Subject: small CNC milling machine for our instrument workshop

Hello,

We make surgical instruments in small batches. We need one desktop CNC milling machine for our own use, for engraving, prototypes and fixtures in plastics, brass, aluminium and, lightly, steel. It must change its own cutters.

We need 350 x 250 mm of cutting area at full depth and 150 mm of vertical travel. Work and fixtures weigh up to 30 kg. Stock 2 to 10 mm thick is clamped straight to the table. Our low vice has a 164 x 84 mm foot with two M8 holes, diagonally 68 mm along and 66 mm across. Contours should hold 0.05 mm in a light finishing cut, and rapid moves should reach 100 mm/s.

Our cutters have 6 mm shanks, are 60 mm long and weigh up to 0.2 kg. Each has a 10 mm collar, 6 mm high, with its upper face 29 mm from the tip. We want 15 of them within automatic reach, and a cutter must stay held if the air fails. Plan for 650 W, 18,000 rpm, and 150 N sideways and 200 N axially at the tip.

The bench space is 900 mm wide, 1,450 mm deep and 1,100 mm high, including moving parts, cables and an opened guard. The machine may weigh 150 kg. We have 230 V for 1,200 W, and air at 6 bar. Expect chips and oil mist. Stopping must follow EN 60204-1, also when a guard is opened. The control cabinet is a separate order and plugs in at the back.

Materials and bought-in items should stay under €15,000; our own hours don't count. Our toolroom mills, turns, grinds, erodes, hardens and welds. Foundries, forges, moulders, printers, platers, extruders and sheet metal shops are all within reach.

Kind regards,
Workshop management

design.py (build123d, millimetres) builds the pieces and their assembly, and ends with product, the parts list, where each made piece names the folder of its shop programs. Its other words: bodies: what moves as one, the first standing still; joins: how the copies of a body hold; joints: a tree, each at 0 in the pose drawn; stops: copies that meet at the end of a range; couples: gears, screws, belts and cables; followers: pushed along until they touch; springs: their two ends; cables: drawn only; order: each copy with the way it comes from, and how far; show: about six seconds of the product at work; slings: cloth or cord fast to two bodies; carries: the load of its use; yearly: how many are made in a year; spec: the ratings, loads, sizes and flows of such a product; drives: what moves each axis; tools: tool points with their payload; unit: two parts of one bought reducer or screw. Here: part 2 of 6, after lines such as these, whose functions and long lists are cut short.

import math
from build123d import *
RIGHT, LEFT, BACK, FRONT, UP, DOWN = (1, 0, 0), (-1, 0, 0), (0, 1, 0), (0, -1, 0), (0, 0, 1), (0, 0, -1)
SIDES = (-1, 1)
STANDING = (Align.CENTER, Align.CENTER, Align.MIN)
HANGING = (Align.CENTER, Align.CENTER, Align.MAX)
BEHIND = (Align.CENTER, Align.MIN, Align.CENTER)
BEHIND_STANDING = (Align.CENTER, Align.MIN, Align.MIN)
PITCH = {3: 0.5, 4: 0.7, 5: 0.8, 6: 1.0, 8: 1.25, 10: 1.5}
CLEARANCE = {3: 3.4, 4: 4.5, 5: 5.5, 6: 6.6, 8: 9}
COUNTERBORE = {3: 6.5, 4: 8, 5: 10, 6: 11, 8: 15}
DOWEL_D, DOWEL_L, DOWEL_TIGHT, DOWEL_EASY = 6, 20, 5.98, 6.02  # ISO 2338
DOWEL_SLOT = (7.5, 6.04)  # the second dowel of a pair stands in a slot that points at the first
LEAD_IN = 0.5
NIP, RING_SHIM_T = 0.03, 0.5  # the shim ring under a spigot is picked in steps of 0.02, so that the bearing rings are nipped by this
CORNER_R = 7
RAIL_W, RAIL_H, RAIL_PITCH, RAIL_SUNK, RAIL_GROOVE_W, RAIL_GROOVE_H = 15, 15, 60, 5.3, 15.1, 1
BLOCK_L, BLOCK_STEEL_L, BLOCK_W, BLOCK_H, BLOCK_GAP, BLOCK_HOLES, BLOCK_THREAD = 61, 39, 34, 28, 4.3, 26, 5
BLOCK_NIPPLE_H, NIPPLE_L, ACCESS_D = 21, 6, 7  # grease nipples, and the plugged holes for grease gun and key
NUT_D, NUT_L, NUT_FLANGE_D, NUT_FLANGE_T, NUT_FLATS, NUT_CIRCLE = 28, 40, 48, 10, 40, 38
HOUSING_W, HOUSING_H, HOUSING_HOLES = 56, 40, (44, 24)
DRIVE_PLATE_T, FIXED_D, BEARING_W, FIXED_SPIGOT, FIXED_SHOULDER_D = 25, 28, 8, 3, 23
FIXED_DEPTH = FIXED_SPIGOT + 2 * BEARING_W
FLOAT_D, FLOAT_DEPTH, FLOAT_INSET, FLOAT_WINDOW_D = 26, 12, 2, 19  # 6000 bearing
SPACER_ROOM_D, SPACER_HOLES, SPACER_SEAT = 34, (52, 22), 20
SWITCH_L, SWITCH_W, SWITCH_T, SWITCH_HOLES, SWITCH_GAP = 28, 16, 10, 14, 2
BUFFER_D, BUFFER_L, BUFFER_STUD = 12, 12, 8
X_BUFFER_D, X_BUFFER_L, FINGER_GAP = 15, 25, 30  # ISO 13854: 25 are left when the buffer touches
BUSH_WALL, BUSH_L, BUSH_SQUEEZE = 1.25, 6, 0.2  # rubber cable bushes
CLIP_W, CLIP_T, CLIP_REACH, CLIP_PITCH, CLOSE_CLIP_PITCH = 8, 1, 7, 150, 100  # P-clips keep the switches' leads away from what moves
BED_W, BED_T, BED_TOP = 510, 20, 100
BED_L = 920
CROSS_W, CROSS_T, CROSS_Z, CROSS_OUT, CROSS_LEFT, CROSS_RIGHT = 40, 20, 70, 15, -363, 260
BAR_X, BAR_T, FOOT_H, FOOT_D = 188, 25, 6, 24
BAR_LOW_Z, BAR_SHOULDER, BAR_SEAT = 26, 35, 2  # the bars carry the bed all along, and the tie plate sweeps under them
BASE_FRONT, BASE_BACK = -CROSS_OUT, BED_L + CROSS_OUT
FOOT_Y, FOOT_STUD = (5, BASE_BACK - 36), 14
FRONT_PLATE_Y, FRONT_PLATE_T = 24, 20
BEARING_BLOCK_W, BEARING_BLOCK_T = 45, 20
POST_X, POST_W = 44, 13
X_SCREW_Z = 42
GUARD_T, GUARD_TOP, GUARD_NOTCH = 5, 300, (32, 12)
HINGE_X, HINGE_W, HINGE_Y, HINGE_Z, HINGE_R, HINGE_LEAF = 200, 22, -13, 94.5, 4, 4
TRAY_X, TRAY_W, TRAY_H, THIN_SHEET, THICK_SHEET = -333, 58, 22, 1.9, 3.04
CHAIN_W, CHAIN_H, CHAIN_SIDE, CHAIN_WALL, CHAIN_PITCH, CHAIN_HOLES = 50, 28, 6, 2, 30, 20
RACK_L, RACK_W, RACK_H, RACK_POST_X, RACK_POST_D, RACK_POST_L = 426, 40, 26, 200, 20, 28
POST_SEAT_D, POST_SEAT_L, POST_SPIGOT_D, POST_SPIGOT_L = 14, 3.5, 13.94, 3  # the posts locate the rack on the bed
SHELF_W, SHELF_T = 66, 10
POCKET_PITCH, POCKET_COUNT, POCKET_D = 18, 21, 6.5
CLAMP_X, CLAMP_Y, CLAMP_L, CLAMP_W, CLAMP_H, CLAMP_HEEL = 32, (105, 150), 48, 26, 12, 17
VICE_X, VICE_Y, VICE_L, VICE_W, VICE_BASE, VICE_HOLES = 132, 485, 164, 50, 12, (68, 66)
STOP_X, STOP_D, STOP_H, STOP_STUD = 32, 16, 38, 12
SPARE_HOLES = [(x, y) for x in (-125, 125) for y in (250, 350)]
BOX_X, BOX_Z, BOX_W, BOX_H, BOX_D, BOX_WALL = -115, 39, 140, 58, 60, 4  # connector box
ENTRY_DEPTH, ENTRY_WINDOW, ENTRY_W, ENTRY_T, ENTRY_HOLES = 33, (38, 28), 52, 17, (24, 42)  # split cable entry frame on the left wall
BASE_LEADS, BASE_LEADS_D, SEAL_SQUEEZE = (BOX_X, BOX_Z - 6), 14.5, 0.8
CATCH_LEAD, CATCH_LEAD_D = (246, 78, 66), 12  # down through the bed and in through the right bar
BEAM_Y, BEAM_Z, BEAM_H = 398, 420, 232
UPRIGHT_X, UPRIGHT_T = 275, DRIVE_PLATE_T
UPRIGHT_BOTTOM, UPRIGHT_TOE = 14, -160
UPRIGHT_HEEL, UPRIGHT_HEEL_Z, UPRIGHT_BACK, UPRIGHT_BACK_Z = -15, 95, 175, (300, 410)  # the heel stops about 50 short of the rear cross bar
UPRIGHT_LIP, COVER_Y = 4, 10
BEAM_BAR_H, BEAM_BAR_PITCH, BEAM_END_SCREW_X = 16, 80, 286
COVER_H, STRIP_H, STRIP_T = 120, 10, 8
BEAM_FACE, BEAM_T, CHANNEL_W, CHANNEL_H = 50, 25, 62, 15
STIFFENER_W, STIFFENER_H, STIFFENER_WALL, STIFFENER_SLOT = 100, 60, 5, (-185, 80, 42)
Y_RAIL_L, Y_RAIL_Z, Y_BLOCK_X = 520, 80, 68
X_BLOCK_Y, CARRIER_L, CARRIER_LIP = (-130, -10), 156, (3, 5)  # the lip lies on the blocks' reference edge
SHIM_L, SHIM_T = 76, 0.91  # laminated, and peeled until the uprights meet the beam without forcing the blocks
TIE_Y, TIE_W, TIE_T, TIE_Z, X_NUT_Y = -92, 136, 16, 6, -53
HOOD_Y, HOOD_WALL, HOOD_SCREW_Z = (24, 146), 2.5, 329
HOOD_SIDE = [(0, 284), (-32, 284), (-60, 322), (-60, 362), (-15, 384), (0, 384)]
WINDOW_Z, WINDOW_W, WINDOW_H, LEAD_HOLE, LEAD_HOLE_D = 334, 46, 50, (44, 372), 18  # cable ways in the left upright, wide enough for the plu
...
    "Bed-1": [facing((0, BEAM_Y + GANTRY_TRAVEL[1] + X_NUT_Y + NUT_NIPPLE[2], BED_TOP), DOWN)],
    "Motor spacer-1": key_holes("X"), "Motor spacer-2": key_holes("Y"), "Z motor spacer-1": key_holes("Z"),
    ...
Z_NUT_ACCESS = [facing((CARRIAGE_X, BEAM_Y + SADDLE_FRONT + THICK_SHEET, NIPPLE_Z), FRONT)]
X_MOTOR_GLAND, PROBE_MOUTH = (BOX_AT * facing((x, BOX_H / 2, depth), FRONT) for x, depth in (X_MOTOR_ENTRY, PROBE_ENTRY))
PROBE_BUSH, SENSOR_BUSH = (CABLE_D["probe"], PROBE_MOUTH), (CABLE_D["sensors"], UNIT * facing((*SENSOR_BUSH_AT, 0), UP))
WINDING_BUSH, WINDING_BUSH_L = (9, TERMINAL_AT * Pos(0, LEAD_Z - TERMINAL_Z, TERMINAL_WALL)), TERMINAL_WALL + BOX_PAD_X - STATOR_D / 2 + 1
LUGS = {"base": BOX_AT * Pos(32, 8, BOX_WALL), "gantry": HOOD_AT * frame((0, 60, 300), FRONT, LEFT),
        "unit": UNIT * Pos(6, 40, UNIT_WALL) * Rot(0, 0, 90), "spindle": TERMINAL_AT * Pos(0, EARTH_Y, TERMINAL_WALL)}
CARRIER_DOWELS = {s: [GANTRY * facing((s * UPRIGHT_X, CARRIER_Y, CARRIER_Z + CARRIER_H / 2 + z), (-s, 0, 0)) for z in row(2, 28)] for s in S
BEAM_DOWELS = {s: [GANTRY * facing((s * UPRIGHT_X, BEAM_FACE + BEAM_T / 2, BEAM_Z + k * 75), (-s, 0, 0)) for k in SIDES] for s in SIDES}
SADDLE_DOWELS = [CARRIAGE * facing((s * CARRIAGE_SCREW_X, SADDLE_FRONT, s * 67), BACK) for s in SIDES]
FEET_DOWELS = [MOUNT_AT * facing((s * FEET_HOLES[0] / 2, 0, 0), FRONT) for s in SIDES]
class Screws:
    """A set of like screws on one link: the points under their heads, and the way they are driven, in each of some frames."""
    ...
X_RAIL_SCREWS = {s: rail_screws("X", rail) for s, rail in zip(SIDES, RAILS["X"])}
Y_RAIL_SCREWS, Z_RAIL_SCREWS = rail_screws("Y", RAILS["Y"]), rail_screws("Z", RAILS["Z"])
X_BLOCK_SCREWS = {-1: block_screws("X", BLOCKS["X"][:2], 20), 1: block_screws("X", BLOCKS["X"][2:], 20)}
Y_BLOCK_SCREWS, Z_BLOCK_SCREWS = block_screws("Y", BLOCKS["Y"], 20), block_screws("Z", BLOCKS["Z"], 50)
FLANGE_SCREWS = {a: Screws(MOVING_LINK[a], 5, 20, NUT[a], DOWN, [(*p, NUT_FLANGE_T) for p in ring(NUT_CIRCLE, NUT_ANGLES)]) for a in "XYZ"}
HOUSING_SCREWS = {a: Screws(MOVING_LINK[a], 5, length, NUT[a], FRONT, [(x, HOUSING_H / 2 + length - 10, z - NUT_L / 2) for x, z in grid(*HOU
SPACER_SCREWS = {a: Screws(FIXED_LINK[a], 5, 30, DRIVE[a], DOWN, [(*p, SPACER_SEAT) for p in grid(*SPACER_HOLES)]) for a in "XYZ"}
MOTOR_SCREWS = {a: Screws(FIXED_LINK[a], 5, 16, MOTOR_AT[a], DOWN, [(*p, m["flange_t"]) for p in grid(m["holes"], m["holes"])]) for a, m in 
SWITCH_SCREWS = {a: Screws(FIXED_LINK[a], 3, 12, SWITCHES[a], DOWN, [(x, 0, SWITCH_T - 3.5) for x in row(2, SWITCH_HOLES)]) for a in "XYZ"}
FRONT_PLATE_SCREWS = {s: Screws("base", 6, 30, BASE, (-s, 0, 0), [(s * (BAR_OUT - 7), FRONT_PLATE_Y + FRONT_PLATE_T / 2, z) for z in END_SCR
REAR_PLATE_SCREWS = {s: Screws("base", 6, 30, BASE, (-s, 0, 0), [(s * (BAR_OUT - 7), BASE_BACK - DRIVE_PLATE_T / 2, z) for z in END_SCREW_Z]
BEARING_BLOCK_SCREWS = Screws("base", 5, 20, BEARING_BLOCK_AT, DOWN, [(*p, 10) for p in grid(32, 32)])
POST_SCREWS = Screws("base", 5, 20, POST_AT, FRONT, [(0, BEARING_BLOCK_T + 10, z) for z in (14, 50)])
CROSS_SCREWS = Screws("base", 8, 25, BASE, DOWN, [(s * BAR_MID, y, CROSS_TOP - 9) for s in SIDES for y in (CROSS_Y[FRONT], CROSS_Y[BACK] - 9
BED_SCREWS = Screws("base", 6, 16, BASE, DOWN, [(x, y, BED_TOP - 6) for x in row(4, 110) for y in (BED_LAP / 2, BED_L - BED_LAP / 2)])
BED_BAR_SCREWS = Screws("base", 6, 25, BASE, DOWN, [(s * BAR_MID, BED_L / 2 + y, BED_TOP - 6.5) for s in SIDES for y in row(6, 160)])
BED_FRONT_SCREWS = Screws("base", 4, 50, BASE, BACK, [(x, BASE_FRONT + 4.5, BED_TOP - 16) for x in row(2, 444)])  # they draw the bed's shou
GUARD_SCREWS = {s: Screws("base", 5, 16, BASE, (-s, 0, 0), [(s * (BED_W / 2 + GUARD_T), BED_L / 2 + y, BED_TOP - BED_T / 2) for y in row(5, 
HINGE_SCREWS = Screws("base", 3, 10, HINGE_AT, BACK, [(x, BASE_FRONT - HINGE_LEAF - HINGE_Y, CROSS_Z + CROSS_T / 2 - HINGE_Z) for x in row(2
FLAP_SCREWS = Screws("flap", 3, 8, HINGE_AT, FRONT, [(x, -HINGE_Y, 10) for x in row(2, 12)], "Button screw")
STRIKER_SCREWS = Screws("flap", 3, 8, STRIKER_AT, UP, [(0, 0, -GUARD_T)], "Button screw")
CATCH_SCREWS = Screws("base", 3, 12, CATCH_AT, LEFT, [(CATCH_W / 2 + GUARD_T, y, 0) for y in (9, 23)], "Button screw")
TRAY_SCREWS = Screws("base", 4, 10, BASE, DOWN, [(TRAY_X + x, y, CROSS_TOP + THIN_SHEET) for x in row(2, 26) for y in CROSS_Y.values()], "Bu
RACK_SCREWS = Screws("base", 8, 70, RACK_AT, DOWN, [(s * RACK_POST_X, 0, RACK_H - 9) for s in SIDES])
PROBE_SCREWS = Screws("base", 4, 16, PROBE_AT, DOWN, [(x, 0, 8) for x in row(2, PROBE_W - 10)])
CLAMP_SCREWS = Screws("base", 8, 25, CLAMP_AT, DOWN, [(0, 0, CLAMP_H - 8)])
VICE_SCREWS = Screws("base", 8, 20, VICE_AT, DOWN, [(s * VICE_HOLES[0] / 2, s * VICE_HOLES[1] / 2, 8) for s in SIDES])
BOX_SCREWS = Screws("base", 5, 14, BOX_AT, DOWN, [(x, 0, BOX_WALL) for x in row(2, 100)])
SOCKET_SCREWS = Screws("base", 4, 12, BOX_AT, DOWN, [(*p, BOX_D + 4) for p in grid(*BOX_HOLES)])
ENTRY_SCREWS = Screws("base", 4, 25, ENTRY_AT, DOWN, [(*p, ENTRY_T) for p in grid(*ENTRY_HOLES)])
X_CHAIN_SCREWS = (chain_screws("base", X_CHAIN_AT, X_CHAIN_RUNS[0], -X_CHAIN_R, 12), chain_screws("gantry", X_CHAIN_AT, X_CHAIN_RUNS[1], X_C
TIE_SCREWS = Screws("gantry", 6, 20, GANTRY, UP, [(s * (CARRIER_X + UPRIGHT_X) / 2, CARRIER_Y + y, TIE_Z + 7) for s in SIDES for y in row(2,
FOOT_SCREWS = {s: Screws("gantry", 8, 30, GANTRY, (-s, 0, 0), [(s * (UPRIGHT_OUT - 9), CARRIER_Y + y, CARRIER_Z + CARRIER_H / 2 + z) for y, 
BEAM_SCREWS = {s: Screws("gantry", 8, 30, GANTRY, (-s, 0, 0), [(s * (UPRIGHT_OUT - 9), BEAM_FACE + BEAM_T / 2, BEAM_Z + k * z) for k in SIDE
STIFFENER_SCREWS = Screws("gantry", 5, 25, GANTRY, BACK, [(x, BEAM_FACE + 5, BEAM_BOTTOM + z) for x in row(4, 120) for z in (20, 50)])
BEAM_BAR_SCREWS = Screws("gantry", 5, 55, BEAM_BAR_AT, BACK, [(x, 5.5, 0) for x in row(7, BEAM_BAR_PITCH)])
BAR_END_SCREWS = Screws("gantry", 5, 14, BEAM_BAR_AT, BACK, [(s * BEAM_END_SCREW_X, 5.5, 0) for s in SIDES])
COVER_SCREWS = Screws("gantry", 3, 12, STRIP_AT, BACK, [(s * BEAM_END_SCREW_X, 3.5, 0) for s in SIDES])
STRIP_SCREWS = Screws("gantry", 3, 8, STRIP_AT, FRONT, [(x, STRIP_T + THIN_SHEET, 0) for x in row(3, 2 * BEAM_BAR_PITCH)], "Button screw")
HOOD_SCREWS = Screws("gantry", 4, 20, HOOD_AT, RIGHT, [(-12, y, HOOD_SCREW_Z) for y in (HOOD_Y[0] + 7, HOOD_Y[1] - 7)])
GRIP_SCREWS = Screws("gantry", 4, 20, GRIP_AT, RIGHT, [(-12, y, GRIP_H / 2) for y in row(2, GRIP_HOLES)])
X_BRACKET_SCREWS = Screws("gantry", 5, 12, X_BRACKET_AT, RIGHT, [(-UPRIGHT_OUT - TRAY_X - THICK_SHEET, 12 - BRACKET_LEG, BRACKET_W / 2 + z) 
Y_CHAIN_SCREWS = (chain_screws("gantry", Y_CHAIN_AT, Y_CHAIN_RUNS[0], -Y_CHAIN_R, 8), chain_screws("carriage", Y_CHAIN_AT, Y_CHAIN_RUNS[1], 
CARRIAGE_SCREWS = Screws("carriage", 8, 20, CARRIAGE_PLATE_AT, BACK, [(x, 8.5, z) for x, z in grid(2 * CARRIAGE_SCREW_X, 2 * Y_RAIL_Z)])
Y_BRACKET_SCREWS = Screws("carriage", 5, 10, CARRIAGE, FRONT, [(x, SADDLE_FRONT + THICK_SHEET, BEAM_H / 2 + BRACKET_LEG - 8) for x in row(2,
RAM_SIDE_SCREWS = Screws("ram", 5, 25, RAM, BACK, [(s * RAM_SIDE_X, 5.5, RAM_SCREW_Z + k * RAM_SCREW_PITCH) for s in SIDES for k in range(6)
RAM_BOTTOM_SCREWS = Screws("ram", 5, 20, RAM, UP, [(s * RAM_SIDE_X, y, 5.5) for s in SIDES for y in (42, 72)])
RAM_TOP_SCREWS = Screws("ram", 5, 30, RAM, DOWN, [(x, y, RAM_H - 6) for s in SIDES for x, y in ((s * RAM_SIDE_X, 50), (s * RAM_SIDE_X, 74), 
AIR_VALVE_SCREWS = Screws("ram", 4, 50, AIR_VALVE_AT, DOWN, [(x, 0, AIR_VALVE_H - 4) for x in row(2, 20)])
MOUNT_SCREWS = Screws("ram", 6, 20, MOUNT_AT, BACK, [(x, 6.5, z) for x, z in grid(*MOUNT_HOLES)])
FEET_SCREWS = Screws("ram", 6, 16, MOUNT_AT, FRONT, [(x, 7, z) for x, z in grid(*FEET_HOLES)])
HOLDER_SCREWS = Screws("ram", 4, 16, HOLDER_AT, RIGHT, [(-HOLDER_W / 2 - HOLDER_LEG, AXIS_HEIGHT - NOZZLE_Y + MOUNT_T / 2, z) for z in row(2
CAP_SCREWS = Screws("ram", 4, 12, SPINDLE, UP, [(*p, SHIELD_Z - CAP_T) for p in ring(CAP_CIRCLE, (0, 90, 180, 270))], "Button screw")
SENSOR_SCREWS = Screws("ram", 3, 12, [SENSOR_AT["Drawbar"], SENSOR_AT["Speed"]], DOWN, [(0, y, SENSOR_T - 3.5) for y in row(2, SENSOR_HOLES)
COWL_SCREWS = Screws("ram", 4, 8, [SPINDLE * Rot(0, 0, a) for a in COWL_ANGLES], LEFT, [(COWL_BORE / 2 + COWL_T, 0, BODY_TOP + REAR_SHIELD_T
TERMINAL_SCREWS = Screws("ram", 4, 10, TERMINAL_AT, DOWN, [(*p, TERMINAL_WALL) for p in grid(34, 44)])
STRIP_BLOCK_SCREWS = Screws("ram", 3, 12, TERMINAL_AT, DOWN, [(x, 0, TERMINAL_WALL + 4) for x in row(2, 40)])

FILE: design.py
# Top unit
UNIT_SIDE_X = (UNIT_W - UNIT_WALL) / 2
PANEL_HOLES = [(s * UNIT_SIDE_X, z) for s in SIDES for z in (UNIT_WALL / 2, UNIT_H / 2, UNIT_H - UNIT_WALL / 2)] + [(0, UNIT_WALL / 2), (0, UNIT_H - UNIT_WALL / 2)]
PANEL_SCREWS = Screws("ram", 3, 10, PANEL_AT, DOWN, [(*p, PANEL_T) for p in PANEL_HOLES], "Button screw")
BACK_PANEL_SCREWS = Screws("ram", 3, 10, BACK_PANEL_AT, UP, [(*p, 0) for p in PANEL_HOLES], "Button screw")
UNIT_FLOOR_SCREWS = Screws("ram", 3, 12, UNIT, UP, [(s * UNIT_SIDE_X, y, 3.5) for s in SIDES for y in (20, UNIT_D - 20)])
UNIT_ROOF_SCREWS = Screws("ram", 3, 12, UNIT, DOWN, [(s * UNIT_SIDE_X, y, UNIT_H - 3.5) for s in SIDES for y in (20, UNIT_D - 20)])
UNIT_SCREWS = Screws("ram", 5, 16, UNIT, DOWN, [(-19, y, UNIT_WALL) for y in (18, 62, 90)])
OIL_VALVE_SCREWS = Screws("ram", 4, 12, PANEL_AT, UP, [(OIL_VALVE_AT[0] + x, OIL_VALVE_AT[1] - 6, 0) for x in row(2, 24)])
MANIFOLD_SCREWS = Screws("ram", 4, 12, PANEL_AT, DOWN, [(*p, PANEL_T) for p in MANIFOLD_SCREWS_AT])
BOARD_SCREWS = Screws("ram", 3, 6, BOARD_PLACE, DOWN, [(*p, BOARD_T) for p in grid(*BOARD_HOLES)], "Button screw")

EARTH_SCREWS = {name: Screws(link, 4, length, LUGS[name], DOWN, [(0, 0, LUG_T + 2 * LOCK_WASHER_T)], "Button screw")
                for name, link, length in (("base", "base", 12), ("gantry", "gantry", 8), ("unit", "ram", 8), ("spindle", "ram", 10))}
CLIP_SCREWS = {host: Screws(link, 3, 8, CLIPS[host], DOWN, [(0, -CLIP_REACH, 2 * CLIP_T)], "Button screw") for host, link in zip(CLIPS, ("base", "base", "base", "gantry", "ram"))}


# ---------------------------------------------------------------- features that many pieces share
def span(x, y, z, mode=Mode.ADD):
    """A box between two values of x, y and z."""
    with Locations((min(x), min(y), min(z))):
        Box(abs(x[1] - x[0]), abs(y[1] - y[0]), abs(z[1] - z[0]), align=Align.MIN, mode=mode)


def round_bar(d, z0, z1, at=(0, 0), mode=Mode.ADD):
    with Locations((*at, z0)):
        Cylinder(d / 2, z1 - z0, align=STANDING, mode=mode)


def hex_bar(flats, z0, z1, mode=Mode.ADD):
    with BuildSketch(Plane.XY.offset(z0)) as hexagon:
        RegularPolygon(flats / 2, 6, major_radius=False)
    extrude(hexagon.sketch, amount=z1 - z0, mode=mode)


def prism(plane, corners, length, mode=Mode.ADD):
    with BuildSketch(plane) as outline:
        Polygon(*corners, align=None)
    extrude(outline.sketch, amount=length, dir=plane.z_dir, mode=mode)


def turned(profile, mode=Mode.ADD):
    """Revolves (radius, z) corners about z."""
    with BuildSketch(Plane.XZ) as section:
        Polygon(*profile, align=None)
    revolve(section.sketch, Axis.Z, mode=mode)


def pocket(plane, width, height, radius, depth):
    """A round-cornered pocket, sunk against the plane's normal."""
    with BuildSketch(plane) as outline:
        RectangleRounded(width, height, radius)
    extrude(outline.sketch, amount=-depth, mode=Mode.SUBTRACT)


def holes(places, d, depth):
    """Holes that run from each place along its -z."""
    with Locations(*places):
        Cylinder(d / 2, depth, align=HANGING, mode=Mode.SUBTRACT)


def drill(points, way, d, depth):
    holes([facing(p, way) for p in points], d, depth)


def lead_in(place, d, size=LEAD_IN):
    with Locations(place):
        Cone(d / 2, d / 2 + size, size, align=HANGING, mode=Mode.SUBTRACT)


def seen(piece_at, places):
    return [piece_at.inverse() * p for p in places]


def clear(piece_at, *sets, sunk=True):
    """Clearance holes for sets of screws, counterbored down to their heads."""
    for s in sets:
        places = seen(piece_at, s.places)
        holes(places, CLEARANCE[s.size], s.length)
        if sunk:
            holes([p * Rot(180, 0, 0) for p in places], COUNTERBORE[s.size], 50)


def tap(piece_at, *sets, through=0):
    """Tapped holes for sets of screws, two pitches deeper than these reach."""
    for s in sets:
        holes(seen(piece_at, s.places), s.size, s.length + 2 * PITCH[s.size] + through)


def dowel_holes(piece_at, dowels, d, through=0):
    reach = DOWEL_L / 2 + (through or 1)
    holes([p * Pos(0, 0, reach) for p in seen(piece_at, dowels)], d, 2 * reach)


def hole_and_slot(piece_at, pair, through=0):
    """Where a pair of dowels slides in: a reamed hole for the first, a slot for the second."""
    dowel_holes(piece_at, pair[:1], DOWEL_EASY, through)
    near, far = seen(piece_at, pair)
    with BuildSketch(Plane(far.position, far.position - near.position, Plane(far).z_dir)) as slot:
        SlotOverall(*DOWEL_SLOT)
    extrude(slot.sketch, amount=DOWEL_L / 2 + (through or 1), both=True, mode=Mode.SUBTRACT)


def access_holes(piece_at, mouths, depth=DRIVE_PLATE_T):
    holes(seen(piece_at, mouths), ACCESS_D, depth)


def post_seats(piece_at, z, way):
    holes(seen(piece_at, [facing((s * RACK_POST_X, RACK_Y, z), way) for s in SIDES]), POST_SEAT_D, POST_SEAT_L)


def buffer_holes(piece_at, buffers):
    holes(seen(piece_at, buffers), 4, BUFFER_STUD + 1.5)


def bush_holes(piece_at, bushes):
    for d, place in bushes:
        holes(seen(piece_at, [place]), d + 2 * BUSH_WALL, 15)


def rail_grooves(piece_at, rails):
    with Locations(*seen(piece_at, rails)):
        Box(2 * BED_L, RAIL_GROOVE_W, RAIL_GROOVE_H, align=STANDING, mode=Mode.SUBTRACT)


def fixed_seat(piece_at, axis):
    """H7 seat for the two 7001 bearings, and the motor spacer's threads."""
    place = piece_at.inverse() * DRIVE[axis]
    holes([place], FIXED_D, FIXED_DEPTH)
    holes([place], FIXED_SHOULDER_D, DRIVE_PLATE_T)
    lead_in(place, FIXED_D)
    tap(piece_at, SPACER_SCREWS[axis])


def floating_seat(piece_at, axis):
    """H7 seat in which the 6000 bearing slides."""
    place = piece_at.inverse() * FLOATING[axis]
    holes([place], FLOAT_D, FLOAT_DEPTH)
    holes([place], FLOAT_WINDOW_D, DRIVE_PLATE_T)
    lead_in(place, FLOAT_D)


def folded(corners, thickness, length):
    """Bent sheet along z: its mid-line's corners, bent to an inside radius of one and a half thicknesses."""
    with BuildSketch() as section:
        with BuildLine() as line:
            FilletPolyline(*corners, radius=2 * thickness)
        make_face(line.wire().offset_2d(thickness / 2, side=Side.BOTH).edges())
        for end, before in ((corners[0], corners[1]), (corners[-1], corners[-2])):
            with Locations(Vector(*end) + (Vector(*end) - Vector(*before)).normalized() * thickness):
                Rectangle(2 * thickness, 2 * thickness, mode=Mode.SUBTRACT)
    extrude(section.sketch, amount=length, dir=UP)


# ================================================================ made pieces: base
def make_bed():
    with BuildPart() as bed:
        span((-BED_W / 2, BED_W / 2), (0, BED_L), (-BED_T, 0))
        for y in (0, BED_L - BED_LAP):
            span((-BED_W / 2, BED_W / 2), (y, y + BED_LAP), (-BED_T, CROSS_TOP - BED_TOP), Mode.SUBTRACT)
        clear(BED_AT, BED_SCREWS, BED_BAR_SCREWS)
        tap(BED_AT, VICE_SCREWS, BED_FRONT_SCREWS, *GUARD_SCREWS.values())
        tap(BED_AT, CLAMP_SCREWS, RACK_SCREWS, through=BED_T)
        post_seats(BED_AT, BED_TOP, DOWN)
        drill([(*p, 0) for p in SPARE_HOLES], DOWN, 8, BED_T)  # on stock of 2, the clamps' screws reach 19 deep
        drill([(STOP_X, VICE_Y, 0)], DOWN, 8, STOP_STUD + 2 * PITCH[8])
        drill([(*CATCH_LEAD[:2], 0)], DOWN, CATCH_LEAD_D, BED_T)
        access_holes(BED_AT, ACCESS["Bed-1"])
    return bed.part


def make_base_bar(side):
    at, top = BAR_AT[side], BED_TOP - BED_T
    legs, shoulders = (TIE_ENDS[0] - FINGER_GAP, TIE_ENDS[1] + FINGER_GAP), (BAR_SHOULDER, BED_L - BAR_SHOULDER)
    with BuildPart() as bar:
        with BuildSketch(Plane.YZ) as outline:  # on a leg at each end
            Polygon((BASE_FRONT, FOOT_H), (legs[0], FOOT_H), (legs[0], BAR_LOW_Z), (legs[1], BAR_LOW_Z), (legs[1], FOOT_H), (BASE_BACK, FOOT_H), (BASE_BACK, CROSS_Z),
                    (shoulders[1], CROSS_Z), (shoulders[1], top), (shoulders[0], top), (shoulders[0], CROSS_Z), (BASE_FRONT, CROSS_Z), align=None)
            fillet(outline.vertices().filter_by(lambda v: v.Y == BAR_LOW_Z or (v.Y == CROSS_Z and v.X in shoulders)), CORNER_R)
        extrude(amount=BAR_T / 2, both=True)
        for y in ((FRONT_PLATE_Y - 0.1, FRONT_PLATE_Y + FRONT_PLATE_T), (BASE_BACK - DRIVE_PLATE_T, BASE_BACK)):  # the end plates' seats
            span((-side * BAR_T / 2, side * (BAR_SEAT - BAR_T / 2)), y, (FOOT_H, top), Mode.SUBTRACT)
        rail_grooves(at, RAILS["X"])
        clear(at, FRONT_PLATE_SCREWS[side], REAR_PLATE_SCREWS[side])
        tap(at, X_RAIL_SCREWS[side], CROSS_SCREWS, BED_BAR_SCREWS, SWITCH_SCREWS["X"], CLIP_SCREWS["Left base bar"], CLIP_SCREWS["Right base bar"])
        drill([(0, y, FOOT_H) for y in FOOT_Y], UP, 8, FOOT_STUD + 2.5)
        if side > 0:
            drill([(BAR_T / 2, *CATCH_LEAD[1:])], LEFT, CATCH_LEAD_D, BAR_T)
    return bar.part


def make_left_base_bar():
    return make_base_bar(-1)


def make_right_base_bar():
    return make_base_bar(1)


def make_cross_bar(end):
    with BuildPart() as bar:
        span((CROSS_LEFT, CROSS_RIGHT), (-CROSS_W / 2, CROSS_W / 2), (0, CROSS_T))
        clear(CROSS_AT[end], CROSS_SCREWS, BED_FRONT_SCREWS)
        tap(CROSS_AT[end], BED_SCREWS, TRAY_SCREWS, HINGE_SCREWS)
    return bar.part


def make_front_cross_bar():
    return make_cross_bar(FRONT)


def make_rear_cross_bar():
    return make_cross_bar(BACK)


def make_front_plate():
    with BuildPart() as plate:
        Box(2 * (BAR_X + BAR_SEAT), FRONT_PLATE_T, CROSS_Z - FOOT_H, align=BEHIND_STANDING)
        drill([(0, 0, X_SCREW_Z - FOOT_H)], BACK, FLOAT_D + 2, FRONT_PLATE_T)
        clear(FRONT_PLATE_AT, BEARING_BLOCK_SCREWS, POST_SCREWS)
        tap(FRONT_PLATE_AT, *FRONT_PLATE_SCREWS.values())
    return plate.part


def make_rear_plate():
    with BuildPart() as plate:
        Box(2 * (BAR_X + BAR_SEAT), DRIVE_PLATE_T, CROSS_Z - FOOT_H, align=BEHIND_STANDING)
        fixed_seat(REAR_PLATE_AT, "X")
        drill([(BASE_LEADS[0], 0, BASE_LEADS[1] - FOOT_H)], BACK, BASE_LEADS_D, DRIVE_PLATE_T)
        tap(REAR_PLATE_AT, BOX_SCREWS, EARTH_SCREWS["base"], CLIP_SCREWS["Rear plate"], *REAR_PLATE_SCREWS.values())
    return plate.part


def make_bearing_block():
    with BuildPart() as block:
        Box(BEARING_BLOCK_W, BEARING_BLOCK_W, BEARING_BLOCK_T, align=HANGING)
        floating_seat(BEARING_BLOCK_AT, "X")
        tap(BEARING_BLOCK_AT, BEARING_BLOCK_SCREWS)
    return block.part


def make_front_post():
    with BuildPart() as post:
        Box(POST_W, BEARING_BLOCK_T, CROSS_Z - FOOT_H, align=BEHIND_STANDING)
        tap(POST_AT, POST_SCREWS)
    return post.part


def make_guard(side):
    height = GUARD_TOP - BED_TOP + BED_T
    with BuildPart() as guard:
        with BuildSketch():
            Rectangle(BED_L, height, align=(Align.CENTER, Align.MIN))
            with Locations(*[(s * BED_L / 2, 0) for s in SIDES]):  # clears the cross bars
                RectangleRounded(2 * GUARD_NOTCH[0], 2 * GUARD_NOTCH[1], 4, mode=Mode.SUBTRACT)
        extrude(amount=GUARD_T / 2, both=True)
        clear(GUARD_AT[side], GUARD_SCREWS[side], CATCH_SCREWS, sunk=False)
    return guard.part


def make_left_guard():
    return make_guard(-1)


def make_right_guard():
    return make_guard(1)


def make_flap():
    with BuildPart() as flap:
        Box(BED_W + 2 * GUARD_T, GUARD_TOP - HINGE_Z, GUARD_T, align=BEHIND_STANDING)
        clear(FLAP_AT, FLAP_SCREWS, STRIKER_SCREWS, sunk=False)
    return flap.part


TRAY_SECTION = [(s * (TRAY_W - THIN_SHEET) / 2, y) for s, y in ((-1, TRAY_H), (-1, THIN_SHEET / 2), (1, THIN_SHEET / 2), (1, TRAY_H))]


def make_chain_tray():
    with BuildPart() as tray:
        folded(TRAY_SECTION, THIN_SHEET, BASE_BACK - BASE_FRONT)
        clear(TRAY_AT, TRAY_SCREWS, X_CHAIN_SCREWS[0], sunk=False)
    return tray.part


def make_tool_rack():
    with BuildPart() as rack:
        Box(RACK_L, RACK_W, RACK_H, align=STANDING)
        drill([(x, 0, RACK_H) for x in row(POCKET_COUNT, POCKET_PITCH)], DOWN, POCKET_D, RACK_H)
        with Locations(*[(x, 0, RACK_H) for x in row(POCKET_COUNT, POCKET_PITCH)]):
            Cone(POCKET_D / 2, POCKET_D / 2 + LEAD_IN, LEAD_IN, align=HANGING, mode=Mode.SUBTRACT)
        clear(RACK_AT, RACK_SCREWS)
        post_seats(RACK_AT, RACK_Z, UP)
    return rack.part


def make_rack_shelf():
    with BuildPart() as shelf:
        Box(RACK_L, SHELF_W, SHELF_T, align=STANDING)
        holes(seen(SHELF_AT, RACK_POST_AT), POST_SEAT_D, SHELF_T)
        tap(SHELF_AT, PROBE_SCREWS, through=5)
    return shelf.part


def post_end(shoulder, way, length):
    """From the end of a spigot to the post's outside."""
    r, end = POST_SPIGOT_D / 2, shoulder + way * length
    return [(r - LEAD_IN, end), (r, end - way * LEAD_IN), (r, shoulder), (RACK_POST_D / 2 - LEAD_IN, shoulder), (RACK_POST_D / 2, shoulder - way * LEAD_IN)]


POST_FOOT, POST_HEAD = post_end(0, -1, SHELF_T + POST_SPIGOT_L), post_end(RACK_POST_L, 1, POST_SPIGOT_L)


def make_rack_post():
    with BuildPart() as post:
        turned([(CLEARANCE[8] / 2, POST_FOOT[0][1]), *POST_FOOT, *POST_HEAD[::-1], (CLEARANCE[8] / 2, POST_HEAD[0][1])])
    return post.part


def make_clamp():
    with BuildPart() as clamp:
        Box(CLAMP_L, CLAMP_W, CLAMP_H, align=STANDING)
        clear(CLAMP_AT[0], CLAMP_SCREWS)
        drill([(CLAMP_HEEL, 0, CLAMP_H)], DOWN, 8, CLAMP_H)  # for the heel screw
    return clamp.part


STOP_RELIEF = (6, 2.5)
STOP_PROFILE = [(0, -STOP_STUD), (3.2, -STOP_STUD), (4, 0.8 - STOP_STUD), (4, -STOP_RELIEF[1]), (STOP_RELIEF[0] / 2, -STOP_RELIEF[1]), (STOP_RELIEF[0] / 2, 0),
                (STOP_D / 2, 0), (STOP_D / 2, STOP_H - 1), (STOP_D / 2 - 1, STOP_H), (0, STOP_H)]


def make_work_stop():
    with BuildPart() as stop:
        turned(STOP_PROFILE)
        drill([(-STOP_D / 2, 0, STOP_H - 10)], RIGHT, 4.5, STOP_D)  # for a tommy bar
    return stop.part


ENTRY_WALL = BOX_WALL + CORNER_R + 2  # with the room's round corners


def make_connector_box():
    with BuildPart() as box:
        Box(BOX_W, BOX_H, BOX_D, align=STANDING)
        with BuildSketch(Plane.XY.offset(BOX_D)) as room:
            Rectangle(BOX_W - 2 * BOX_WALL, BOX_H - 28)
            Rectangle(BOX_W - 28, BOX_H - 2 * BOX_WALL)
            fillet(room.vertices().filter_by(lambda v: abs(v.X) > BOX_W / 2 - 10 or abs(v.Y) > BOX_H / 2 - 10), CORNER_R + 1.5)
        extrude(amount=BOX_WALL - BOX_D, mode=Mode.SUBTRACT)
        clear(BOX_AT, BOX_SCREWS, EARTH_SCREWS["base"], sunk=False)
        tap(BOX_AT, SOCKET_SCREWS, ENTRY_SCREWS)
        pocket(Plane(BOX_AT.inverse() * ENTRY_AT), *ENTRY_WINDOW, 5, ENTRY_WALL)
        drill([(0, BASE_LEADS[1] - BOX_Z, BOX_WALL)], DOWN, BASE_LEADS_D, BOX_WALL)
        bush_holes(BOX_AT, [PROBE_BUSH])
        holes(seen(BOX_AT, [X_MOTOR_GLAND]), 12, BOX_WALL)  # M12 x 1.5
    return box.part


# ================================================================ made pieces: drives
def make_nut_housing():
    with BuildPart() as housing:
        Box(HOUSING_W, HOUSING_H, NUT_L, align=HANGING)
        holes([Location()], NUT_D, NUT_L)
        lead_in(Location(), NUT_D)
        tap(NUT["X"], FLANGE_SCREWS["X"], HOUSING_SCREWS["X"])
    return housing.part

def make_spacer(axis):
    motor = MOTOR[axis]
    width, length = motor["spacer_w"], motor["spacer_l"]
    with BuildPart() as spacer:
        Box(width, width, length, align=STANDING)
        chamfer(spacer.edges().filter_by(Axis.Z), 2)
        round_bar(FIXED_D - 0.04, RING_SHIM_T - FIXED_SPIGOT - NIP, 0)  # clamps the outer rings through their shim
        holes([Pos(0, 0, length)], FIXED_SHOULDER_D, length + FIXED_SPIGOT + NIP)
        holes([Pos(0, 0, length)], SPACER_ROOM_D, length - 6)
        holes([Pos(0, 0, length)], motor["pilot"], 3)  # NEMA pilot
        lead_in(Pos(0, 0, length), motor["pilot"])
        clear(DRIVE[axis], SPACER_SCREWS[axis])
        tap(DRIVE[axis], MOTOR_SCREWS[axis])
        access_holes(DRIVE[axis], key_holes(axis), width / 2)  # a key reaches the coupling
    return spacer.part


def make_motor_spacer():
    return make_spacer("X")


def make_z_motor_spacer():
    return make_spacer("Z")


# ================================================================ made pieces: gantry
def make_block_carrier():
    with BuildPart() as carrier:
        Box(CARRIER_L, CARRIER_H, CARRIER_T, align=BEHIND_STANDING)
        span((-CARRIER_L / 2, CARRIER_L / 2), (CARRIER_H - CARRIER_LIP[1], CARRIER_H), (-CARRIER_LIP[0], 0))
        clear(CARRIER_AT[1], X_BLOCK_SCREWS[1])
        tap(CARRIER_AT[1], TIE_SCREWS, FOOT_SCREWS[1])
        dowel_holes(CARRIER_AT[1], CARRIER_DOWELS[1], DOWEL_TIGHT)
    return carrier.part


def make_upright_shim():
    with BuildPart() as shim:
        Box(SHIM_L, CARRIER_H, SHIM_T, align=BEHIND_STANDING)
        clear(SHIM_AT[1], FOOT_SCREWS[1], sunk=False)
        dowel_holes(SHIM_AT[1], CARRIER_DOWELS[1], CLEARANCE[DOWEL_D])
    return shim.part


def make_tie_plate():  # it is screwed to the carriers last, and doesn't touch the uprights
    with BuildPart() as plate:
        Box(2 * (UPRIGHT_X - 2), TIE_W, TIE_T, align=STANDING)
        clear(TIE_AT, TIE_SCREWS, HOUSING_SCREWS["X"])
        buffer_holes(TIE_AT, X_BUFFERS)
    return plate.part


def make_upright(side):
    at = UPRIGHT_AT[side]
    with BuildPart() as upright:
        with BuildSketch(Plane.YZ) as outline:
            Polygon((UPRIGHT_TOE, UPRIGHT_BOTTOM), (UPRIGHT_HEEL, UPRIGHT_BOTTOM), (UPRIGHT_HEEL, UPRIGHT_HEEL_Z), (UPRIGHT_BACK, UPRIGHT_BACK_Z[0]),
                    (UPRIGHT_BACK, UPRIGHT_BACK_Z[1]), (BEAM_BACK, BEAM_TOP), (0, BEAM_TOP), (0, BEAM_BOTTOM), (UPRIGHT_TOE, BED_TOP), align=None)
            fillet(outline.vertices().filter_by(lambda v: UPRIGHT_HEEL_Z <= v.Y < BEAM_TOP), 10)
        extrude(amount=UPRIGHT_T, dir=(side, 0, 0))
        with BuildSketch(Plane.YZ):  # rebate for bars, bellows and cover
            with Locations((COVER_Y, BEAM_BOTTOM - CORNER_R)):
                RectangleRounded(60, 2 * BEAM_H, CORNER_R, align=(Align.MAX, Align.MIN))
        extrude(amount=UPRIGHT_T - UPRIGHT_LIP, dir=(side, 0, 0), mode=Mode.SUBTRACT)
        clear(at, FOOT_SCREWS[side], BEAM_SCREWS[side])
        hole_and_slot(at, CARRIER_DOWELS[side])
        hole_and_slot(at, BEAM_DOWELS[side])
        access_holes(at, UPRIGHT_ACCESS[side])
        keyed = [p for p in seen(at, X_BLOCK_SCREWS[side].places) if p.position.Y < UPRIGHT_HEEL]
        drill([(0, p.position.Y, p.position.Z) for p in keyed], (side, 0, 0), CLEARANCE[4], UPRIGHT_T)  # a key reaches the carrier's screws
        tap(at, BAR_END_SCREWS, COVER_SCREWS)
        buffer_holes(at, BUFFERS["Y"])
        if side < 0:
            fixed_seat(at, "Y")
            tap(at, HOOD_SCREWS, GRIP_SCREWS, X_BRACKET_SCREWS, EARTH_SCREWS["gantry"])
            pocket(Plane.YZ.shift_origin((0, CHAIN_Y, WINDOW_Z)), WINDOW_W, WINDOW_H, 10, UPRIGHT_T)
            drill([(0, *LEAD_HOLE)], LEFT, LEAD_HOLE_D, UPRIGHT_T)
        else:
            floating_seat(at, "Y")
    return upright.part


def make_left_upright():
    return make_upright(-1)


def make_right_upright():
    return make_upright(1)


def make_beam():
    with BuildPart() as beam:
        Box(2 * UPRIGHT_X, BEAM_T, BEAM_H, align=BEHIND)
        Box(2 * UPRIGHT_X, CHANNEL_H, CHANNEL_W, align=BEHIND, mode=Mode.SUBTRACT)
        rail_grooves(BEAM_AT, RAILS["Y"])
        clear(BEAM_AT, STIFFENER_SCREWS)
        access_holes(BEAM_AT, ACCESS["Beam-1"])
        tap(BEAM_AT, Y_RAIL_SCREWS, BEAM_BAR_SCREWS, SWITCH_SCREWS["Y"], CLIP_SCREWS["Beam"], *BEAM_SCREWS.values())
        dowel_holes(BEAM_AT, BEAM_DOWELS[-1] + BEAM_DOWELS[1], DOWEL_TIGHT)
        with Locations(*[p * Pos(0, 0, -DOWEL_L / 2 - 1) for p in seen(BEAM_AT, BEAM_DOWELS[-1] + BEAM_DOWELS[1])]):
            Cone(0, 2.9, 1.74, align=HANGING, mode=Mode.SUBTRACT)  # the drill's point
    return beam.part


STIFFENER_L = 2 * UPRIGHT_X - 2


def make_stiffener():
    x, length, width = STIFFENER_SLOT
    with BuildPart() as tube:
        Box(STIFFENER_L, STIFFENER_W, STIFFENER_H)
        Box(STIFFENER_L, STIFFENER_W - 2 * STIFFENER_WALL, STIFFENER_H - 2 * STIFFENER_WALL, mode=Mode.SUBTRACT)
        pocket(Plane((x, CHAIN_Y - STIFFENER_Y, STIFFENER_H / 2)), length, width, 8, STIFFENER_WALL)
        tap(STIFFENER_AT, STIFFENER_SCREWS, Y_CHAIN_SCREWS[0])
    return tube.part


def make_beam_bar():
    with BuildPart() as bar:
        Box(FRONT_L, COVER_Y, BEAM_BAR_H, align=BEHIND)
        Box(2 * UPRIGHT_X - 1, BEAM_FACE, BEAM_BAR_H, align=BEHIND)
        clear(BEAM_BAR_AT[0], BEAM_BAR_SCREWS, BAR_END_SCREWS)
    return bar.part


def make_beam_cover():
    with BuildPart() as cover:
        Box(FRONT_L, COVER_H, THIN_SHEET, align=STANDING)
        clear(COVER_AT, COVER_SCREWS, STRIP_SCREWS, sunk=False)
    return cover.part


def make_cover_strip():
    with BuildPart() as strip:
        Box(FRONT_L, STRIP_T, STRIP_H, align=BEHIND)
        clear(STRIP_AT[0], COVER_SCREWS)
        tap(STRIP_AT[0], STRIP_SCREWS, through=5)
    return strip.part


def make_cable_hood():
    with BuildPart() as hood:
        prism(Plane.XZ.offset(-HOOD_Y[1]), HOOD_SIDE, HOOD_Y[1] - HOOD_Y[0])
        offset(amount=-HOOD_WALL, openings=[hood.faces().sort_by(Axis.X)[-1], hood.faces().sort_by(Axis.Z)[0]], kind=Kind.INTERSECTION)
        for place in seen(HOOD_AT, HOOD_SCREWS.places):
            span((HOOD_SIDE[2][0], 0), (place.position.Y - 7, place.position.Y + 7), (HOOD_SCREW_Z - 7, HOOD_SCREW_Z + 7))
        clear(HOOD_AT, HOOD_SCREWS)
    return hood.part


X_BRACKET_SECTION = [(-CHAIN_W / 2 - 2, -THICK_SHEET / 2), (-UPRIGHT_OUT - TRAY_X - THICK_SHEET / 2, -THICK_SHEET / 2), (-UPRIGHT_OUT - TRAY_X - THICK_SHEET / 2, -BRACKET_LEG)]
Y_BRACKET_SHELF = STIFFENER_H - BEAM_H / 2 + 2 * Y_CHAIN_R - THICK_SHEET / 2
Y_BRACKET_DROP = BEAM_BACK - SADDLE_FRONT + 3
Y_BRACKET_SECTION = [(THICK_SHEET / 2, BEAM_H / 2 + BRACKET_LEG + 4), (THICK_SHEET / 2, BEAM_H / 2 + 5), (Y_BRACKET_DROP, BEAM_H / 2 + 5),
                     (Y_BRACKET_DROP, Y_BRACKET_SHELF), (CHAIN_Y - SADDLE_FRONT + CHAIN_W / 2 + 2, Y_BRACKET_SHELF)]


def make_x_chain_bracket():
    with BuildPart() as bracket:
        folded(X_BRACKET_SECTION, THICK_SHEET, BRACKET_W)
        clear(X_BRACKET_AT, X_BRACKET_SCREWS, X_CHAIN_SCREWS[1], sunk=False)
    return bracket.part


def make_y_chain_bracket():
    with BuildPart() as bracket:
        folded(Y_BRACKET_SECTION, THICK_SHEET, BRACKET_W)
        clear(Y_BRACKET_AT, Y_BRACKET_SCREWS, Y_CHAIN_SCREWS[1], sunk=False)
        access_holes(Y_BRACKET_AT, Z_NUT_ACCESS)
    return bracket.part


# ================================================================ made pieces: carriage and ram
def make_saddle():
    depth = SADDLE_BACK - SADDLE_FRONT
    with BuildPart() as saddle:
        Box(SADDLE_W, depth, 2 * Y_RAIL_Z + SADDLE_RIB_H, align=BEHIND)
        Box(SADDLE_W, depth - SADDLE_WEB, 2 * Y_RAIL_Z - SADDLE_RIB_H, align=BEHIND, mode=Mode.SUBTRACT)  # the cover passes here
        clear(SADDLE_AT, Y_BLOCK_SCREWS, HOUSING_SCREWS["Y"])
        tap(SADDLE_AT, CARRIAGE_SCREWS)
        dowel_holes(SADDLE_AT, SADDLE_DOWELS, DOWEL_TIGHT)
    return saddle.part


def make_carriage_plate():
    with BuildPart() as plate:
        with BuildSketch(Plane.XZ) as outline:
            Rectangle(SADDLE_W, BEAM_H)
            Rectangle(CARRIAGE_NECK_W, CARRIAGE_TOP, align=(Align.CENTER, Align.MIN))
            fillet(outline.vertices().filter_by(lambda v: abs(v.X) < SADDLE_W / 2 - 1 and v.Y < CARRIAGE_TOP - 1), 10)
        extrude(amount=-CARRIAGE_T)
        clear(CARRIAGE_PLATE_AT, CARRIAGE_SCREWS, Z_BLOCK_SCREWS, HOUSING_SCREWS["Z"])
        tap(CARRIAGE_PLATE_AT, Y_BRACKET_SCREWS)
        hole_and_slot(CARRIAGE_PLATE_AT, SADDLE_DOWELS, through=CARRIAGE_T)
        access_holes(CARRIAGE_PLATE_AT, Z_NUT_ACCESS)
        drill([(s * CARRIAGE_SCREW_X, 0, -23) for s in SIDES], BACK, 9, CARRIAGE_T)
    return plate.part


def make_riser():
    with BuildPart() as riser:
        Box(BLOCK_W + 2, RISER_T, RISER_L, align=BEHIND)
        clear(RISER_AT[0], Z_BLOCK_SCREWS, sunk=False)
    return riser.part


def make_ram_front():
    with BuildPart() as plate:
        Box(RAM_W, RAM_FRONT_T, RAM_INSIDE_H, align=BEHIND_STANDING)
        rail_grooves(RAM, RAILS["Z"])
        Box(RAM_GROOVE_W, RAM_GROOVE_H, RAM_INSIDE_H, align=BEHIND_STANDING, mode=Mode.SUBTRACT)
        clear(RAM, RAM_SIDE_SCREWS)
        tap(RAM, Z_RAIL_SCREWS, through=RAM_FRONT_T)
        tap(RAM, RAM_TOP_SCREWS, MOUNT_SCREWS)
    return plate.part


def make_ram_side(side):
    with BuildPart() as plate:
        Box(RAM_SIDE_T, RAM_DEPTH - RAM_FRONT_T, RAM_INSIDE_H - RAM_BOTTOM_T, align=BEHIND_STANDING)
        tap(RAM_SIDE_AT[side], RAM_SIDE_SCREWS, RAM_BOTTOM_SCREWS, RAM_TOP_SCREWS, SWITCH_SCREWS["Z"], CLIP_SCREWS["Right ram side"])
    return plate.part


def make_left_ram_side():
    return make_ram_side(-1)


def make_right_ram_side():
    return make_ram_side(1)


def make_ram_bottom():
    with BuildPart() as plate:
        Box(RAM_W, RAM_DEPTH - RAM_FRONT_T, RAM_BOTTOM_T, align=BEHIND_STANDING)
        floating_seat(RAM_BOTTOM_AT, "Z")
        clear(RAM_BOTTOM_AT, RAM_BOTTOM_SCREWS)
        buffer_holes(RAM_BOTTOM_AT, BUFFERS["Z"])
        access_holes(RAM_BOTTOM_AT, ACCESS["Ram bottom-1"])
    return plate.part


Z_LEAD_X = RAM_W / 2 - RAM_SIDE_T - SWITCH_T / 2
Z_LEAD_HOLE, Z_LEAD_HOLE_D = (Z_LEAD_X - 1, Z_SWITCH_Y + 3), 18  # the switches' plugs pass


def make_ram_top():
    with BuildPart() as plate:
        Box(RAM_W, RAM_TOP_DEPTH, DRIVE_PLATE_T, align=BEHIND_STANDING)
        fixed_seat(RAM_TOP_AT, "Z")
        clear(RAM_TOP_AT, RAM_TOP_SCREWS)
        tap(RAM_TOP_AT, UNIT_SCREWS, AIR_VALVE_SCREWS)
        buffer_holes(RAM_TOP_AT, BUFFERS["Z"])
        drill([(*Z_LEAD_HOLE, 0)], UP, Z_LEAD_HOLE_D, DRIVE_PLATE_T)
    return plate.part


def make_spindle_plate():
    with BuildPart() as plate:
        Box(MOUNT_W, MOUNT_T, MOUNT_H, align=BEHIND)
        Box(TONGUE_W, MOUNT_T + TONGUE_H, MOUNT_H, align=BEHIND)
        clear(MOUNT_AT, MOUNT_SCREWS, FEET_SCREWS)
        hole_and_slot(MOUNT_AT, FEET_DOWELS)
        tap(MOUNT_AT, HOLDER_SCREWS)
    return plate.part


HOLDER_NOSE = 11


def make_nozzle_holder():
    plate, z = AXIS_HEIGHT - NOZZLE_Y, (-HOLDER_H / 2, HOLDER_H / 2)
    with BuildPart() as holder:
        span((-HOLDER_W / 2 - HOLDER_LEG, HOLDER_W / 2), (-HOLDER_NOSE, plate + MOUNT_T - 1), z)
        span((-HOLDER_W / 2, HOLDER_W / 2), (plate, plate + MOUNT_T), z, Mode.SUBTRACT)  # lies round the spindle plate's edge
        drill([(0, 0, HOLDER_H / 2)], DOWN, NOZZLE_D + 0.2, HOLDER_H)
        drill([(0, -HOLDER_NOSE, 0)], BACK, 4, HOLDER_NOSE)
        clear(HOLDER_AT, HOLDER_SCREWS, sunk=False)
    return holder.part


def make_nozzle_tube():
    with BuildPart() as tube:
        with BuildLine(Plane.XZ):
            down = Line((0, 0), (0, -NOZZLE_RUNS[0]))
            bend = CenterArc((NOZZLE_R, -NOZZLE_RUNS[0]), NOZZLE_R, 180, NOZZLE_BEND)
            PolarLine(bend @ 1, NOZZLE_RUNS[1], NOZZLE_BEND - 90)
        with BuildSketch():
            Circle(NOZZLE_D / 2)
            Circle(NOZZLE_D / 2 - NOZZLE_WALL, mode=Mode.SUBTRACT)
        sweep()
    return tube.part


# ================================================================ made pieces: spindle
def spindle_body_section(bore, feet_stock=0):
    """The extruded section: ribs, four tie rod lobes, rating plate pad, terminal box pad and feet."""
    with BuildSketch() as section:
        Circle(CORE_D / 2)
        angles = [k * RIB_STEP for k in range(48)]
        for angle in [a for a in angles if 30 <= a <= 37.5 or 142.5 <= a <= 217.5 or 232.5 <= a <= 247.5 or 292.5 <= a <= 307.5 or 322.5 <= a <= 330]:
            with PolarLocations((CORE_D / 2 - 2 + BODY_D / 2) / 2, 1, angle):
                SlotOverall(BODY_D / 2 - CORE_D / 2 + 2, RIB_T)
        with PolarLocations(TIE_SQUARE / math.sqrt(2) + 2, 4, 45):
            SlotOverall(14, 9)
        with Locations((0, -NAME_PAD_Y)):
            Rectangle(NAME_PAD_W, RIB_T + 0.6, align=(Align.CENTER, Align.MIN))
        with Locations(*[(x, -NAME_PAD_Y) for x in row(3, (NAME_PAD_W - RIB_T) / 2)]):
            Rectangle(RIB_T, 14, align=(Align.CENTER, Align.MIN))
        with Locations((BOX_PAD_X, 0)):
            Rectangle(14, BOX_PAD_W, align=(Align.MAX, Align.CENTER))
        for s in SIDES:
            with Locations((s * (FEET_W / 2 - 17), AXIS_HEIGHT + feet_stock)):
                Rectangle(34, FEET_T + feet_stock, align=(Align.CENTER, Align.MAX))
            with Locations((s * 30.5, AXIS_HEIGHT)):
                Rectangle(4, 28, align=(Align.CENTER, Align.MAX))
        Circle(bore / 2, mode=Mode.SUBTRACT)
        with Locations(*grid(TIE_SQUARE, TIE_SQUARE)):
            Circle(CLEARANCE[4] / 2, mode=Mode.SUBTRACT)
    return section.sketch


BODY_AT = SPINDLE * Pos(0, 0, BODY_Z)


def make_spindle_body():
    with BuildPart() as body:
        extrude(spindle_body_section(STATOR_D), amount=BODY_L, dir=UP)
        for end in (facing((0, 0, 0), UP), facing((0, 0, BODY_L), DOWN)):
            lead_in(end, STATOR_D)
        tap(BODY_AT, FEET_SCREWS, TERMINAL_SCREWS, STRIP_BLOCK_SCREWS, EARTH_SCREWS["spindle"])
        dowel_holes(BODY_AT, FEET_DOWELS, DOWEL_TIGHT)
        drill([(BOX_PAD_X, 0, STATOR_LOCK_Z - BODY_Z)], LEFT, 4, 12)
        bush_holes(BODY_AT, [WINDING_BUSH])  # winding leads
        drill([(x, -NAME_PAD_Y, BODY_L / 2) for x in row(2, 18)], BACK, 3.4, 4)
    return body.part


SPIGOT_R = STATOR_D / 2 - 0.02
FRONT_SEAT_TOP = COLLAR_Z - SHIELD_Z
FRONT_SHIELD_H = BODY_Z - SHIELD_Z
FRONT_SHIELD_OUTSIDE = [(48, 0), (54, 6), (SHIELD_D / 2, FRONT_SHIELD_H - 8), (SHIELD_D / 2, FRONT_SHIELD_H), (SPIGOT_R, FRONT_SHIELD_H),
                        (SPIGOT_R, FRONT_SHIELD_H + SHIELD_SPIGOT - LEAD_IN), (SPIGOT_R - LEAD_IN, FRONT_SHIELD_H + SHIELD_SPIGOT)]
FRONT_SHIELD_INSIDE = [(FRONT_SHOULDER_D / 2, FRONT_SHIELD_H + SHIELD_SPIGOT), (FRONT_SHOULDER_D / 2, FRONT_SEAT_TOP), (FRONT_BEARING[1] / 2, FRONT_SEAT_TOP),
                       (FRONT_BEARING[1] / 2, LEAD_IN), (FRONT_BEARING[1] / 2 + LEAD_IN, 0)]  # bearings and nut go in and come out at the nose
FRONT_SHIELD_AT = SPINDLE * Pos(0, 0, SHIELD_Z)
TIE_ROD_THREAD = 8


def make_front_shield():
    with BuildPart() as shield:
        turned(FRONT_SHIELD_OUTSIDE + FRONT_SHIELD_INSIDE)
        tap(FRONT_SHIELD_AT, CAP_SCREWS)
        drill([(*p, FRONT_SHIELD_H) for p in grid(TIE_SQUARE, TIE_SQUARE)], DOWN, 4, TIE_ROD_THREAD + 1.5)
    return shield.part


CAP_SPIGOT, CAP_ROOM_D, GAP_SEAL_D = FRONT_BEARING_Z - RING_SHIM_T - SHIELD_Z + NIP, SHAFT_NUT[0] + 3, NOSE_D + 0.6
CAP_OUTSIDE = [(CAP_D / 2 - 1, -CAP_T), (CAP_D / 2, 1 - CAP_T), (CAP_D / 2, 0), (FRONT_BEARING[1] / 2 - 0.03, 0), (FRONT_BEARING[1] / 2 - 0.03, CAP_SPIGOT - LEAD_IN), (FRONT_BEARING[1] / 2 - 0.5, CAP_SPIGOT)]
CAP_INSIDE = [(CAP_ROOM_D / 2, CAP_SPIGOT), (CAP_ROOM_D / 2, 3 - CAP_T), (GAP_SEAL_D / 2, 3 - CAP_T), (GAP_SEAL_D / 2, -CAP_T)]


def make_bearing_cap():
    with BuildPart() as cap:
        turned(CAP_OUTSIDE + CAP_INSIDE)
        clear(FRONT_SHIELD_AT, CAP_SCREWS, sunk=False)
    return cap.part


REAR_SHIELD_AT = SPINDLE * Pos(0, 0, BODY_TOP)
REAR_HUB = REAR_BEARING_Z - 2 - BODY_TOP
REAR_SHIELD_R, BOSS_R = COWL_BORE / 2 - 0.1, PISTON_D / 2 - 0.04
REAR_SHIELD_OUTSIDE = [(23, REAR_HUB), (23, -SHIELD_SPIGOT), (SPIGOT_R - LEAD_IN, -SHIELD_SPIGOT), (SPIGOT_R, LEAD_IN - SHIELD_SPIGOT), (SPIGOT_R, 0), (REAR_SHIELD_R, 0),
                       (REAR_SHIELD_R, REAR_SHIELD_T - 1), (REAR_SHIELD_R - 1, REAR_SHIELD_T), (BOSS_R, REAR_SHIELD_T), (BOSS_R, REAR_SHIELD_T + BOSS_H - LEAD_IN), (BOSS_R - LEAD_IN, REAR_SHIELD_T + BOSS_H)]
REAR_SHIELD_INSIDE = [(13, REAR_SHIELD_T + BOSS_H), (13, 0), (REAR_BEARING[1] / 2, 0), (REAR_BEARING[1] / 2, REAR_HUB + LEAD_IN), (REAR_BEARING[1] / 2 + LEAD_IN, REAR_HUB)]
AIR_GAPS = ((0, 44), (90, 58), (180, 44), (270, 58))  # angle and width of the cooling air's ways to the ribs
STOP_PIN_Z, RETURN_SEAT_D = PISTON_Z - PISTON_STROKE - STOP_PIN_L, RETURN_D + 0.5  # the pins guide the springs, and end the piston's stroke
PIN_VENT_D = 2.5  # the pins are picked to length within 0.05, and pressed down onto a step over this vent


def make_rear_shield():
    with BuildPart() as shield:
        turned(REAR_SHIELD_OUTSIDE + REAR_SHIELD_INSIDE)
        for angle, width in AIR_GAPS:
            pocket(Plane(Rot(0, 0, angle) * Pos(48 + 15, 0, REAR_SHIELD_T)), 30, width, CORNER_R, REAR_SHIELD_T)
        drill([(*p, REAR_SHIELD_T) for p in grid(TIE_SQUARE, TIE_SQUARE)], DOWN, CLEARANCE[4], REAR_SHIELD_T)
        seats = [(*p, BOSS_Z - BODY_TOP) for p in RETURN_PLACES]
        drill(seats, DOWN, RETURN_SEAT_D, RETURN_SEAT)
        drill(seats, DOWN, DOWEL_TIGHT, BOSS_Z - STOP_PIN_Z)
        drill(seats, DOWN, PIN_VENT_D, BOSS_Z - BODY_TOP + SHIELD_SPIGOT)
        tap(REAR_SHIELD_AT, SENSOR_SCREWS, COWL_SCREWS)
    return shield.part


FRONT_SEAT_R, REAR_SEAT_R, ROTOR_SEAT_R = (FRONT_BEARING[0] + FRONT_SEAT_TIGHT) / 2, REAR_BEARING[0] / 2 + 0.004, ROTOR_SEAT_D / 2 + 0.02  # js4, k5, shrink fit
NUT_THREAD_Z = FRONT_BEARING_Z - SHAFT_NUT[2] - 0.5  # M30 x 1.5
RELIEF_D, RELIEF_W = 27.7, 2.65  # DIN 76 B
RELIEF_Z = (FRONT_BEARING_Z - 1, FRONT_BEARING_Z - 1 + RELIEF_W)
SHAFT_NOSE = [(NOSE_D / 2 - 1, 0), (NOSE_D / 2, 1), (NOSE_D / 2, NUT_THREAD_Z), (FRONT_BEARING[0] / 2 - 1, NUT_THREAD_Z), (FRONT_BEARING[0] / 2, NUT_THREAD_Z + 1), (FRONT_BEARING[0] / 2, RELIEF_Z[0]),
              (FRONT_SEAT_R, RELIEF_Z[1]), (FRONT_SEAT_R, COLLAR_Z), (COLLAR_D / 2, COLLAR_Z)]
SHAFT_TAIL = [(COLLAR_D / 2, COLLAR_Z + COLLAR_L), (12, COLLAR_Z + COLLAR_L + 5), (12, STACK_Z), (ROTOR_SEAT_R, STACK_Z), (ROTOR_SEAT_R, STACK_Z + STACK_L), (9.6, STACK_Z + STACK_L + 1),
              (9.6, REAR_BEARING_Z), (REAR_SEAT_R, REAR_BEARING_Z), (REAR_SEAT_R, SHAFT_L - LEAD_IN), (REAR_SEAT_R - LEAD_IN, SHAFT_L)]
CENTRE_D = 12.6  # 60 degree centre
SHAFT_DRILLED, REAMED_TO = 11.8, (GUIDE_BUSH_Z - 3, 100)  # reamed for the guide bush from above, for the collet from below
